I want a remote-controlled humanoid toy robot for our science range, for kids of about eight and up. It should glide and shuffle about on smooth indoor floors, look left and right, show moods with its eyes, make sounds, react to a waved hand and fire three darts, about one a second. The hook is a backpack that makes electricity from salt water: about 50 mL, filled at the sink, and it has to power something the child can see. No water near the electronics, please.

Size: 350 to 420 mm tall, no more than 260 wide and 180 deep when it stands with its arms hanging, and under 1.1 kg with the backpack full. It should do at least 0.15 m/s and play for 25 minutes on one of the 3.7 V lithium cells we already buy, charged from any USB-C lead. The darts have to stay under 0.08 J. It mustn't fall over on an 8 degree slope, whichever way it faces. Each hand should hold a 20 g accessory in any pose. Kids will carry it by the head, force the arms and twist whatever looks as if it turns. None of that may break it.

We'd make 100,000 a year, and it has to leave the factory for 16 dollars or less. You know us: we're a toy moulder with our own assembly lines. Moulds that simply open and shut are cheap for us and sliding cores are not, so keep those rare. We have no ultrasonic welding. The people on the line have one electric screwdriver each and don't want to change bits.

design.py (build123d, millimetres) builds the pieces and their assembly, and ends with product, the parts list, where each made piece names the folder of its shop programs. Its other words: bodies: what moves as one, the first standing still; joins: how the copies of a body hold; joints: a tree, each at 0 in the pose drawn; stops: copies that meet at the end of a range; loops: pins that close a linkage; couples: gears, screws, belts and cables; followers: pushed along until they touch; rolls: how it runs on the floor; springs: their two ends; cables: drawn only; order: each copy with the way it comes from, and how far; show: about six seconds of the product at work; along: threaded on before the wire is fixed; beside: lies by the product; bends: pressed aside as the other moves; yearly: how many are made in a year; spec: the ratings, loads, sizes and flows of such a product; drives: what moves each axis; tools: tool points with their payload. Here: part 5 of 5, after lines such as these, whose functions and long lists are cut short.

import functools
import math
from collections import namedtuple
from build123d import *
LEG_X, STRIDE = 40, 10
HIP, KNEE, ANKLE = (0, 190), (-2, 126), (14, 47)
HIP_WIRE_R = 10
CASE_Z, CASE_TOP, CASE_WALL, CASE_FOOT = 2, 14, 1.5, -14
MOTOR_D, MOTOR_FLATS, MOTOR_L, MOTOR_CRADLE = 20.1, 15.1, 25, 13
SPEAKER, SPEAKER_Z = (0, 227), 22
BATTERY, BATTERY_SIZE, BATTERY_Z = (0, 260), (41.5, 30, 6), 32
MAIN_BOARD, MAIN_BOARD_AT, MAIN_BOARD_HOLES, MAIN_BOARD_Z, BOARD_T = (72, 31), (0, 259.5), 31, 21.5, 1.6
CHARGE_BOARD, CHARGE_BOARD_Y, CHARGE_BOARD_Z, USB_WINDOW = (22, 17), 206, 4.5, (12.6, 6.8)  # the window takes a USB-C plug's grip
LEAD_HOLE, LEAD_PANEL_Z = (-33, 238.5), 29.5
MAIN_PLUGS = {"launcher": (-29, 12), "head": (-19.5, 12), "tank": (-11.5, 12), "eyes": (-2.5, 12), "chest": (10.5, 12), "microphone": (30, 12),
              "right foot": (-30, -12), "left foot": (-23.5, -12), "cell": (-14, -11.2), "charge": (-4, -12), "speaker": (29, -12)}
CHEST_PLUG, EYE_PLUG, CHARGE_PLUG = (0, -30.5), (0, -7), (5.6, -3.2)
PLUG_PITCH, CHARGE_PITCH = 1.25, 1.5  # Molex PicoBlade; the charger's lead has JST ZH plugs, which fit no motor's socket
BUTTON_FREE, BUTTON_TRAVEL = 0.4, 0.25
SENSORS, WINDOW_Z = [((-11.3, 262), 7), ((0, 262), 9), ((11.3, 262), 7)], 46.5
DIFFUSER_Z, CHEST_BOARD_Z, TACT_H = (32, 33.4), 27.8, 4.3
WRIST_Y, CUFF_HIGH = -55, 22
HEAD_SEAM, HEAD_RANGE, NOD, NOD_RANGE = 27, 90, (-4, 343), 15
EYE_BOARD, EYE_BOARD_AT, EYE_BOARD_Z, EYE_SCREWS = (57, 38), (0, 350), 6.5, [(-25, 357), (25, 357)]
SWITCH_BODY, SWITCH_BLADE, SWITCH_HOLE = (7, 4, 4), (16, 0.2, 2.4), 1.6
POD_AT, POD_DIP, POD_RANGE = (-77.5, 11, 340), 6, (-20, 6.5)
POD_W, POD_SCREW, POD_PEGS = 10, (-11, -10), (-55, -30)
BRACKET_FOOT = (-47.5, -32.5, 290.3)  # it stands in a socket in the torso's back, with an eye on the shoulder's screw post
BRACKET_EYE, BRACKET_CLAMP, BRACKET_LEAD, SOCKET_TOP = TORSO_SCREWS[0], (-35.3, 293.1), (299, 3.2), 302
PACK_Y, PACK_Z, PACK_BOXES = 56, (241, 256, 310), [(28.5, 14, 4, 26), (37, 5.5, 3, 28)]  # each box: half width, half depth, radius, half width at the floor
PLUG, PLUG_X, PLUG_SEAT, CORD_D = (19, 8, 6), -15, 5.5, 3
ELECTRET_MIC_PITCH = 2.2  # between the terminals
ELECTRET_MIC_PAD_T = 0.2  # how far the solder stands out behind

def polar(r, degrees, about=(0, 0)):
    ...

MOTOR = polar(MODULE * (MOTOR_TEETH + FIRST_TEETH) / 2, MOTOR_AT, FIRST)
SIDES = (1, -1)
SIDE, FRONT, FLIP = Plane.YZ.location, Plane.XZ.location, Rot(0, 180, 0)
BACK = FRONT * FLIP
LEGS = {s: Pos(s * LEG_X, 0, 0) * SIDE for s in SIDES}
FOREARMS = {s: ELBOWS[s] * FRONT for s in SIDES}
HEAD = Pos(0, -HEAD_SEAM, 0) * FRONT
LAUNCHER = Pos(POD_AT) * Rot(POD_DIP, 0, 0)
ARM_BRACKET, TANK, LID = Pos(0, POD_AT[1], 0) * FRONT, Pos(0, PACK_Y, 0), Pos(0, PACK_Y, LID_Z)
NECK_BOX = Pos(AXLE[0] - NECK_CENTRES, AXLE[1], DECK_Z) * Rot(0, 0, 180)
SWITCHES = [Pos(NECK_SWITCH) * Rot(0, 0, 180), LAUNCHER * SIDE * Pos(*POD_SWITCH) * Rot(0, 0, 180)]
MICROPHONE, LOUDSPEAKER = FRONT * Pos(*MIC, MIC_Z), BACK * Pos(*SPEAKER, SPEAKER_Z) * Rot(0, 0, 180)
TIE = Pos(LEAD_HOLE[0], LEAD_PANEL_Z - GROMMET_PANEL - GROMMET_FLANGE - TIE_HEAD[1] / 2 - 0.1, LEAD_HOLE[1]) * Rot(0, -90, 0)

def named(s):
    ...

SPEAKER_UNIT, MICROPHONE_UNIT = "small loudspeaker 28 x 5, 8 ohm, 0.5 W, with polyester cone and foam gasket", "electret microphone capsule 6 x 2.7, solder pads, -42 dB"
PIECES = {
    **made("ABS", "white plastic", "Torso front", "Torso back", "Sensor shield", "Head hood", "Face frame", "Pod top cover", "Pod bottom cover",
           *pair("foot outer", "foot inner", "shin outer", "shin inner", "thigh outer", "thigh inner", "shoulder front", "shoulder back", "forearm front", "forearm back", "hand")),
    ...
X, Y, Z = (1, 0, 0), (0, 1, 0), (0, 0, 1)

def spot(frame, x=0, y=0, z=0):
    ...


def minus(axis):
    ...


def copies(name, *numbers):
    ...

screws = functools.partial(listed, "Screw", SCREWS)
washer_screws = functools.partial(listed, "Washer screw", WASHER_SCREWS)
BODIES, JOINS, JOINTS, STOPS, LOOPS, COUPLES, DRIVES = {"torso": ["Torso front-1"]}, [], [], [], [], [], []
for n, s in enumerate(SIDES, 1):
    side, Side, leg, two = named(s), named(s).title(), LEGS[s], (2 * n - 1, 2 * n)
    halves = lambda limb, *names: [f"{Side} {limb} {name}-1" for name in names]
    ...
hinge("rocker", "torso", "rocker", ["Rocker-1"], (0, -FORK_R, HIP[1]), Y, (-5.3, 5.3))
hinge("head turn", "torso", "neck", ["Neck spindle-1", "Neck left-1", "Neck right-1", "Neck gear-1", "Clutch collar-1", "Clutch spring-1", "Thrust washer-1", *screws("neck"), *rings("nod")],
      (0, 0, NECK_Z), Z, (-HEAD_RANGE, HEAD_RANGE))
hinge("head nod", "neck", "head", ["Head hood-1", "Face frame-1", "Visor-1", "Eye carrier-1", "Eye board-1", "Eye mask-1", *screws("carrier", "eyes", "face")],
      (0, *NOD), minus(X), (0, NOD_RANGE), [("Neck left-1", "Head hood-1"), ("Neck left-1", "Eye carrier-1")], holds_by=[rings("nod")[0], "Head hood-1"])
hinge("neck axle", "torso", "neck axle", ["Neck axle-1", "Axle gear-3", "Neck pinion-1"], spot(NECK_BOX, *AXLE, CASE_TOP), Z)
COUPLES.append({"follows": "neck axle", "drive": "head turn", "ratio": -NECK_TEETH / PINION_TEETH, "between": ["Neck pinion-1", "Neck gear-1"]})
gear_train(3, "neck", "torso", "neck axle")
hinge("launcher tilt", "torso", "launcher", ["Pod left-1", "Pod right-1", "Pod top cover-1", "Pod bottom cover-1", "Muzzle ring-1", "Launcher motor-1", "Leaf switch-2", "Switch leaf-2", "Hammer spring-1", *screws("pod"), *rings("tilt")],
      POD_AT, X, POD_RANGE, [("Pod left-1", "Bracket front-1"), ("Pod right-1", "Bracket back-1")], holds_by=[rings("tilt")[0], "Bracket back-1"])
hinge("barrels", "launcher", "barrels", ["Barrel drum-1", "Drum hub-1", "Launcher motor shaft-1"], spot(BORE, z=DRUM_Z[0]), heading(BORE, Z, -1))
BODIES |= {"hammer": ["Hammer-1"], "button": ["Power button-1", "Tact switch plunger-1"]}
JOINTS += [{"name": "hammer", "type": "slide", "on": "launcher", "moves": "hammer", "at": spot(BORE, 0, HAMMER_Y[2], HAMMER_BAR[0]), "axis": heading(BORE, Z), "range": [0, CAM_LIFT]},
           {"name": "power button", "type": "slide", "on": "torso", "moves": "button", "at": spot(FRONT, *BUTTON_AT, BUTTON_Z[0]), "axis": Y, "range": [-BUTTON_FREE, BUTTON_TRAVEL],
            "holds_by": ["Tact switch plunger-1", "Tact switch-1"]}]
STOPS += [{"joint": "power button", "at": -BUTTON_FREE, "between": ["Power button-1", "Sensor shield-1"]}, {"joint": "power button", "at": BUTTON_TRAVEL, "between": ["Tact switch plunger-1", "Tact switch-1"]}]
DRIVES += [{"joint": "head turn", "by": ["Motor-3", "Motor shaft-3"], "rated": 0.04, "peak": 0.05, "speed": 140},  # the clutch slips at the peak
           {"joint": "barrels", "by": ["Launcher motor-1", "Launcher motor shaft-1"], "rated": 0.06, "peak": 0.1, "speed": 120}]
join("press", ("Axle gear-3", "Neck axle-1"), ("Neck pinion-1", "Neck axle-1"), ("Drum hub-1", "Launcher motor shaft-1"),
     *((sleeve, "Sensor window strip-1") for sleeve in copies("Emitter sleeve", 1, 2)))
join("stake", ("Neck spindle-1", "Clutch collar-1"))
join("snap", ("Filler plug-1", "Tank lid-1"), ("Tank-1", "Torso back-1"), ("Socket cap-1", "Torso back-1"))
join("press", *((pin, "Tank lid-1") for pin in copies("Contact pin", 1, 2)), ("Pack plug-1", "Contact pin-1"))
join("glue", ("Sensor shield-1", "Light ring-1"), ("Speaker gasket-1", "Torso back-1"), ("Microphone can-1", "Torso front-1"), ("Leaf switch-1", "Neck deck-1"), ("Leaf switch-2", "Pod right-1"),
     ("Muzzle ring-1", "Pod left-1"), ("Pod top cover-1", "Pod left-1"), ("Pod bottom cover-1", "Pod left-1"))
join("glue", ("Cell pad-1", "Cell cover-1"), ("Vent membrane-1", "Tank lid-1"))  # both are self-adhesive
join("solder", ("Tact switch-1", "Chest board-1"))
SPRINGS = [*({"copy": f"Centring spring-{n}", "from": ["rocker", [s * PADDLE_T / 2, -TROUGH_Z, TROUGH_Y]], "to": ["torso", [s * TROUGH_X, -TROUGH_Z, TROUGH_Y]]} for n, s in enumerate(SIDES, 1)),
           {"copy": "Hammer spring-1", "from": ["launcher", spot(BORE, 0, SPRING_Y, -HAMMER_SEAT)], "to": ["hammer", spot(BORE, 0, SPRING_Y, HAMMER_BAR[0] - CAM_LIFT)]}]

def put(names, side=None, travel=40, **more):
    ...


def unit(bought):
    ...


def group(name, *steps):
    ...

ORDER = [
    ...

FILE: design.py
    group("back", put("Torso back-1"), put("Grommet-1", Y, 15), put("Socket cap-1", Y, 15), put("Cable tie-1", in_place="tied"), put("@launcher", minus(Y), 50), put(screws("bracket foot"), Y, 20), put(washer_screws("studs"), Y, 15),
          put(unit(SPEAKER_UNIT), minus(Y)), put("Battery-1", minus(Y)), put("@cell cover", minus(Y)),
          put("Main board-1", minus(Y)), put(screws("main board"), minus(Y)), put("Charge board-1", minus(Y)), put(washer_screws("charge board"), minus(Y), 20)),
    put("Torso front-1"), put("@sensor shield", Y, 60), put("@chest board", Y, 50), put(screws("chest board"), Y), put(unit(MICROPHONE_UNIT), Y, 50),
    put("Rocker pin-1", Y), put(copies("Centring spring", 1, 2), Y), put("Rocker-1", Y), put("@head and its drive", Y, 90), put("@limbs", Y, 120), put("@back", Y, 120), put(screws("torso"), Y, 50),
    put("@water cell", path=[[0, 0, 14], [0, 40, 0]]), put("Pack plug-1", Z, 10),
    put(copies("Dart", 1, 2, 3), Y, 30),
]


# ================================================================ cables
# VBAT, 3.0 to 4.2 V, 1.8 A: the pouch cell, through its protection board and a resettable fuse. It feeds the bridges and the amplifier.
# VSW, 0.5 A: VBAT behind the main board's load switch, for the chest and eye boards. It is off while the robot sleeps.
# Water cell, 1.5 V, 0.1 A: by its cord to the step-up converter U7, which gives the chest board's four lamps 28 mA at 3.7 V on a core of their own. VSW doesn't reach them.
# 3.3 V, 80 mA: the main board's regulator, for controller, sound memory, radio and the microphone's amplifier.
# VBUS, 5 V, 0.3 A: the USB-C socket in the back of the waist, for the charger, whose four-core lead has plugs of its own series; while it is there the bridges sleep.
# Foot motors: DRV8847 U2, two wires down each leg. Head motor and launcher motor: DRV8847 U3, four wires each with their leaf switch.
# Eye board: five cores through the neck's spindle. Chest board (gesture sensor, lamps, power button): seven cores.
# Microphone: two wires to its amplifier U9. Speaker: two wires from the amplifier U6. Remote: the 2.4 GHz radio U8.
# There is no stop button: the power button, the remote's stop and a time-out end all motion.
# Each lead from the torso's front half has a loop, so that it is plugged in while the back stands 70 away.
CELL_WIRE, WIRE, FINE_WIRE = 1.3, 0.9, 0.65  # 24, 28 and 32 AWG
BOARD_FACE, UPWARD, DOWNWARD = MAIN_BOARD_Z - BOARD_T, 90, -90
RED, BLACK, WHITE = "red plastic", "black plastic", "white plastic"
CABLES = []


def on(body, *points):
    return [(body, list(p)) for p in points]


def in_pod(*points):
    return on("launcher", *(spot(LAUNCHER * SIDE, *p) for p in points))


def cable(d, finish, route):
    """Through these points, at each along the circle through it and its neighbours."""
    places = [Vector(p) for body, p in route]
    steps = [b - a for a, b in zip(places, places[1:])]
    ways = [(a * (b.length / a.length) + b * (a.length / b.length)).normalized() for a, b in zip(steps[:1] + steps, steps + steps[-1:])]
    return {"d": d, "finish": finish, "through": [[body, [round(v, 2) for v in p], [round(v, 3) for v in w]] for (body, p), w in zip(route, ways)]}

def harness(plug, way, finishes, route, ends, d=WIRE, apart=X, shift=0, pitch=PLUG_PITCH, r=5.4):
    """Cores that leave their pins on the main board, bend toward the angle way, run side by side along the route, and part for their ends."""
    x, z = MAIN_PLUGS[plug]
    for k, (finish, end) in enumerate(zip(finishes, ends)):
        core = k - (len(finishes) - 1) / 2
        pin = (x + pitch * (core + shift), MAIN_BOARD_AT[1] + z)
        bend = [(polar(r - along, way, pin), out) for along, out in (polar(r, angle) for angle in (0, 15, 45, 75))]
        beside = [(body, list(Vector(p) + Vector([apart, *across][-1]).normalized() * core * (d + 0.05))) for body, p, *across in route]
        CABLES.append(cable(d, finish, [*on("torso", *((px, BOARD_FACE - out, pz) for (px, pz), out in bend)), *beside, *end]))


def plug_ends(body, frame, at, cores, pitch=PLUG_PITCH):
    """The last points of cores that end in a plug on another board; frame is the board's face."""
    return [on(body, *(spot(frame, at[0] + pitch * (k - (cores - 1) / 2), at[1], out) for out in (4.5, 0))) for k in range(cores)]


def motor_ends(body, frame):
    return [on(body, spot(frame, MOTOR[0] + 5, MOTOR[1] + y * 0.85, CASE_Z - MOTOR_L - 2), spot(frame, MOTOR[0] + 1, MOTOR[1] + y, CASE_Z - MOTOR_L - 2)) for y in (-6.6, 6.6)]


def flat(across, route):
    """A stretch in which the cores lie side by side in this direction."""
    return [(body, p, across) for body, p in route]


for s in SIDES:
    side, x, hip = named(s), s * LEG_X, HIP[1] + HIP_WIRE_R
    start = ([*on("torso", (-21, 11, 235), (-14, 2, 231), (-11, -10, 230)), *flat((1, 0, 1), on("torso", (-9, -20, 223))), *flat(Z, on("torso", (0, -23, 216), (11, -21, 212.5))), *flat((1, 0, 1), on("torso", (15.5, -11, 212)))] if s > 0
             else on("torso", (-27, 13, 235), (-20, 9, 229), (-17, -5, 228), (-19, -18, 230), (-19, -24, 222), (-17, -19, 214), (-15.5, -9, 211)))
    harness(f"{side} foot", DOWNWARD, (BLACK, RED),
            [*start, *on("torso", (s * 17.5, -1.5, hip + 3.5), (s * 24, 0, hip + 0.3), (s * 31, 0, hip)),
             *on(f"{side} leg", (s * 36, 0, hip), (x, -4, hip - 4), (x, -6, 184), (x, -13, 165), (x, -9.5, 145), (x, -9, 126), (x, -9, 105), (x, 2, 78)),
             *on(f"{side} foot", (x, 7.3, 60), (x, 6.5, 50), (x - 2, 5, 39), (x - 8, 3.5, 29)), *flat(Y, on(f"{side} foot", (x - 16, 3.5, 21), (x - 22, 2.5, 18)))], motor_ends(f"{side} foot", LEGS[s])[::-1], apart=(1, 1, 0))
harness("head", DOWNWARD, (BLACK, RED), [*flat((1, 0, 1), on("torso", (-18, 12, 259), (-9, 8, 256), (2, 4, 250))), *on("torso", (6.5, 3, 235), (7.5, -1, 220), (8.5, -8, 215), (8.5, -13, 222), (8, -9, 233))], motor_ends("torso", NECK_BOX), shift=-1)
harness("head", UPWARD, (BLACK, WHITE), [*flat((1, 0, -0.6), on("torso", (-15, 16, 282))), *flat(minus(Z), on("torso", (-4, 17.3, 288.5), (12, 16, 292), (22, 18, 295), (28.5, 11, 294), (28, -2, 297), (36, -9, 297), (36, -19, 292), (29, -19, 289)))],
        [on("torso", *(spot(SWITCHES[0], -SWITCH_BODY[0] / 2 - out, y) for out in (4.5, 1.4))) for y in (1, -1)], shift=1)
# The launcher's lead enters the bracket's foot inside the torso, and climbs between its halves to the pod's inner journal.
harness("launcher", 30, (BLACK,) * 4,
        [*flat((1, 0, -1), on("torso", (-21.5, 15.8, 277))), *flat((1, 0.6, 0), on("torso", (-19.5, 15.5, 284))), *flat((0.3, 1, 0), on("torso", (-21.5, 13, 293))),
         *flat(Y, on("torso", *((x, POD_AT[1], z) for x, z in ((-27, 297.6), (BRACKET_FOOT[1] - 1, BRACKET_LEAD[0]), (-39, 301.8), (-45, 306.3), (-53, 310.2), (-62, 312.5), (-67.3, 317.5), (-67.3, 322), (-65, 326),
                                                                (-63.7, 329.3), (-62.9, 333.3), (-62.8, 336.7))))), *flat(Y, in_pod((0, -0.7, POD_W + 4.1), (0, 0.6, POD_W + 1.6), (0, 0.6, POD_W - 1.5)))],
        [in_pod((-1.6, 0.3, 6.3), (-3.5, 0, 4.2)), in_pod((-0.4, 0.3, 3), (-1, 0, -1.5), (-3.5, 0, -3.8)),
         *([*in_pod((0.7 + way, -1.5, 4.5), (-0.5 + way, -6.8 - way, -0.5), (-5.6, -8.6 - way, -2), (-10.5, -6.6 - way, -2), (-14, -8 - way, -1.7)),
            *on("launcher", spot(SWITCHES[1], -SWITCH_BODY[0] / 2 - 2.3, y - 2, z - 1), spot(SWITCHES[1], -SWITCH_BODY[0] / 2 - 1.4, y, z))] for way, y, z in ((-0.35, -1, 0.5), (0.35, 1, -0.5)))], FINE_WIRE)
# The backpack's cord arches down the right side, and rises to the grommet from a loop at which drops fall off. Its sheath ends behind the tie.
SHEATH_END = TIE.position.Y - 2.5
CABLES.append(cable(CORD_D, BLACK, on("torso", *(spot(LID, PLUG_X - PLUG[0] / 2 - out, 0, PLUG_SEAT + PLUG[2] / 2 + 0.3) for out in (4, 8)), (-43, PACK_Y, 314), (-52, PACK_Y, 295), (-56, 55, 267), (-57.5, 54, 242), (-53, 54, 228.5),
                                      (-40.5, 52, 226.5), (-33.8, 44, 235.5), *((LEAD_HOLE[0], y, LEAD_HOLE[1]) for y in (LEAD_PANEL_Z + 4, LEAD_PANEL_Z - 2, SHEATH_END)))))
harness("tank", DOWNWARD, (RED, BLACK), [*flat((1, 0, -0.5), on("torso", (-13.5, 16.5, 260))), *flat(minus(Z), on("torso", (-22, 17, 255.5), (-30, 16.5, 254.5))), *on("torso", (-35.5, 14, 249), (-35, 13, 241.5))],
        [on("torso", *((LEAD_HOLE[0] + side * WIRE / 2, y, LEAD_HOLE[1]) for y in (SHEATH_END - 3, SHEATH_END))) for side in (-1, 1)])
harness("microphone", DOWNWARD, (RED, BLACK), on("torso", (30, 11, 259), (29.5, -3, 259), (30, -11, 251), (31, -13, 238), (32, -19, 232), (33, -24, 240), (34, -22, 256), (32.5, -22, 271)),
        [on("torso", *(spot(MICROPHONE, s * ELECTRET_MIC_PITCH / 2, -down, -out) for out, down in ((3.5, 0.8), (ELECTRET_MIC_PAD_T, 0)))) for s in (-1, 1)])
harness("speaker", DOWNWARD, (RED, BLACK), [*on("torso", (27, 14, 236)), *flat(Y, on("torso", (21, 13, 228.5), (14, 11, 230.5), (7, 9.5, 236)))],
        [on("torso", (s * 1.35 + 1, 14, SPEAKER[1] + 8.9), (s * 1.35, SPEAKER_Z - 3.9, SPEAKER[1] + 8.9)) for s in (-1, 1)])
harness("cell", DOWNWARD, (RED, BLACK, WHITE), on("torso", (-16.5, 16, 237), (-21, 23, 237.5), (-25.5, 28, 244), (-27, 28, 252)),
        [on("torso", (-25.5, 28.5, BATTERY[1] + up - 2), (-BATTERY_SIZE[0] / 2, 29, BATTERY[1] + up)) for up in (6, 3.5, 1)], CELL_WIRE, pitch=2, r=7)
harness("charge", DOWNWARD, (WHITE, BLACK, RED, WHITE), on("torso", (-5.5, 13.5, 234), (2, 11, 223)),
        plug_ends("torso", Pos(0, CHARGE_BOARD_Z + CHARGE_BOARD[1] / 2, CHARGE_BOARD_Y + BOARD_T), CHARGE_PLUG, 4, CHARGE_PITCH), pitch=CHARGE_PITCH)
harness("chest", DOWNWARD, (*[WHITE] * 5, RED, BLACK), on("torso", (8, 14, 258), (2, 10, 246), (-1, 7, 230), (-1, 4, 215.5), (-1, -3, 212.5), (-1, -6.5, 220), (-1, -5, 238), (-1, -7, 246), (-0.5, -14, 246), (0, -16, 238)),
        plug_ends("torso", BACK * Pos(0, SENSORS[1][0][1], BOARD_T - CHEST_BOARD_Z), CHEST_PLUG, 7)[::-1])
harness("eyes", UPWARD, (RED, BLACK, *[WHITE] * 3),
        [*flat((1, 0, -0.6), on("torso", (-1, 15.8, 280))), *flat((0.3, 0, -1), on("torso", (6, 16.8, 284))), *flat(minus(Z), on("torso", (20, 17, 284.5), (29, 12, 284), (27, 5, 283.5), (20, 7, 283), (14, 13, 282.7), (6, 14, 282.5))),
         *flat((1, 0, -0.7), on("torso", (1, 12, 282.2))), *on("torso", (0, 7.5, 281.6)), *on("neck", (0, 1.8, 283), (0, 0, 290), (0, 0, 300), (0, 0, 320), (0, -2.5, 338), (0, -11, 348.5)),
         *on("head", (0, -19, 347.5))], plug_ends("head", HEAD * FLIP * Pos(*EYE_BOARD_AT, -EYE_BOARD_Z), EYE_PLUG, 5)[::-1], FINE_WIRE)

SHOW = [
    {"move": {"power button": BUTTON_TRAVEL}, "seconds": 0.2},
    {"move": {"power button": 0}, "light": True, "seconds": 0.2},
    {"move": {"left hip": -STRIDE, "left wheels": 120, "head turn": 30}, "seconds": 0.6},
    {"move": {"left hip": STRIDE, "right wheels": 240, "head turn": -30}, "seconds": 0.9},
    {"move": {"left hip": -STRIDE, "left wheels": 360, "head turn": HEAD_RANGE}, "seconds": 1},
    {"move": {"left hip": 0, "right wheels": 360, "head turn": 0}, "seconds": 0.8},
    {"move": {"left shoulder": 60, "left elbow": 60, "left wrist": 90, "right elbow": 50, "head nod": NOD_RANGE, "launcher tilt": -15}, "seconds": 1},
    {"move": {"barrels": 360}, "seconds": 3, "steady": True},
]

product = {
    "name": "Remote-controlled humanoid toy robot",
    "yearly": 100000,
    "pieces": PIECES,
    "bodies": BODIES,
    "joins": JOINS,
    "joints": JOINTS,
    "stops": STOPS,
    "loops": LOOPS,
    "couples": COUPLES,
    "followers": [{"joint": "hammer", "between": ["Hammer-1", "Barrel drum-1"], "toward": 1}],
    "bends": [["Switch leaf-1", "Clutch collar-1"], ["Switch leaf-2", "Barrel drum-1"]],
    "springs": SPRINGS,
    "rolls": {"along": minus(Y), "wheels": [["left wheels", "Tyre-1"], ["right wheels", "Tyre-3"], ["left toe roller", "Toe roller-1"], ["right toe roller", "Toe roller-2"]], "driven_by": "left wheels"},
    "drives": DRIVES,
    "tools": [{"on": f"{named(s).title()} hand-1", "at": spot(FOREARMS[s], -3 * s, WRIST_Y - 17), "payload_kg": 0.02} for s in SIDES],
    "cables": CABLES,
    "order": ORDER,
    "show": SHOW,
    "beside": copies("Dart", 1, 2, 3),
    "spec": {"size": [230, None, 380], "grams": 800, "volts": 3.7, "run_hours": 0.42},
}
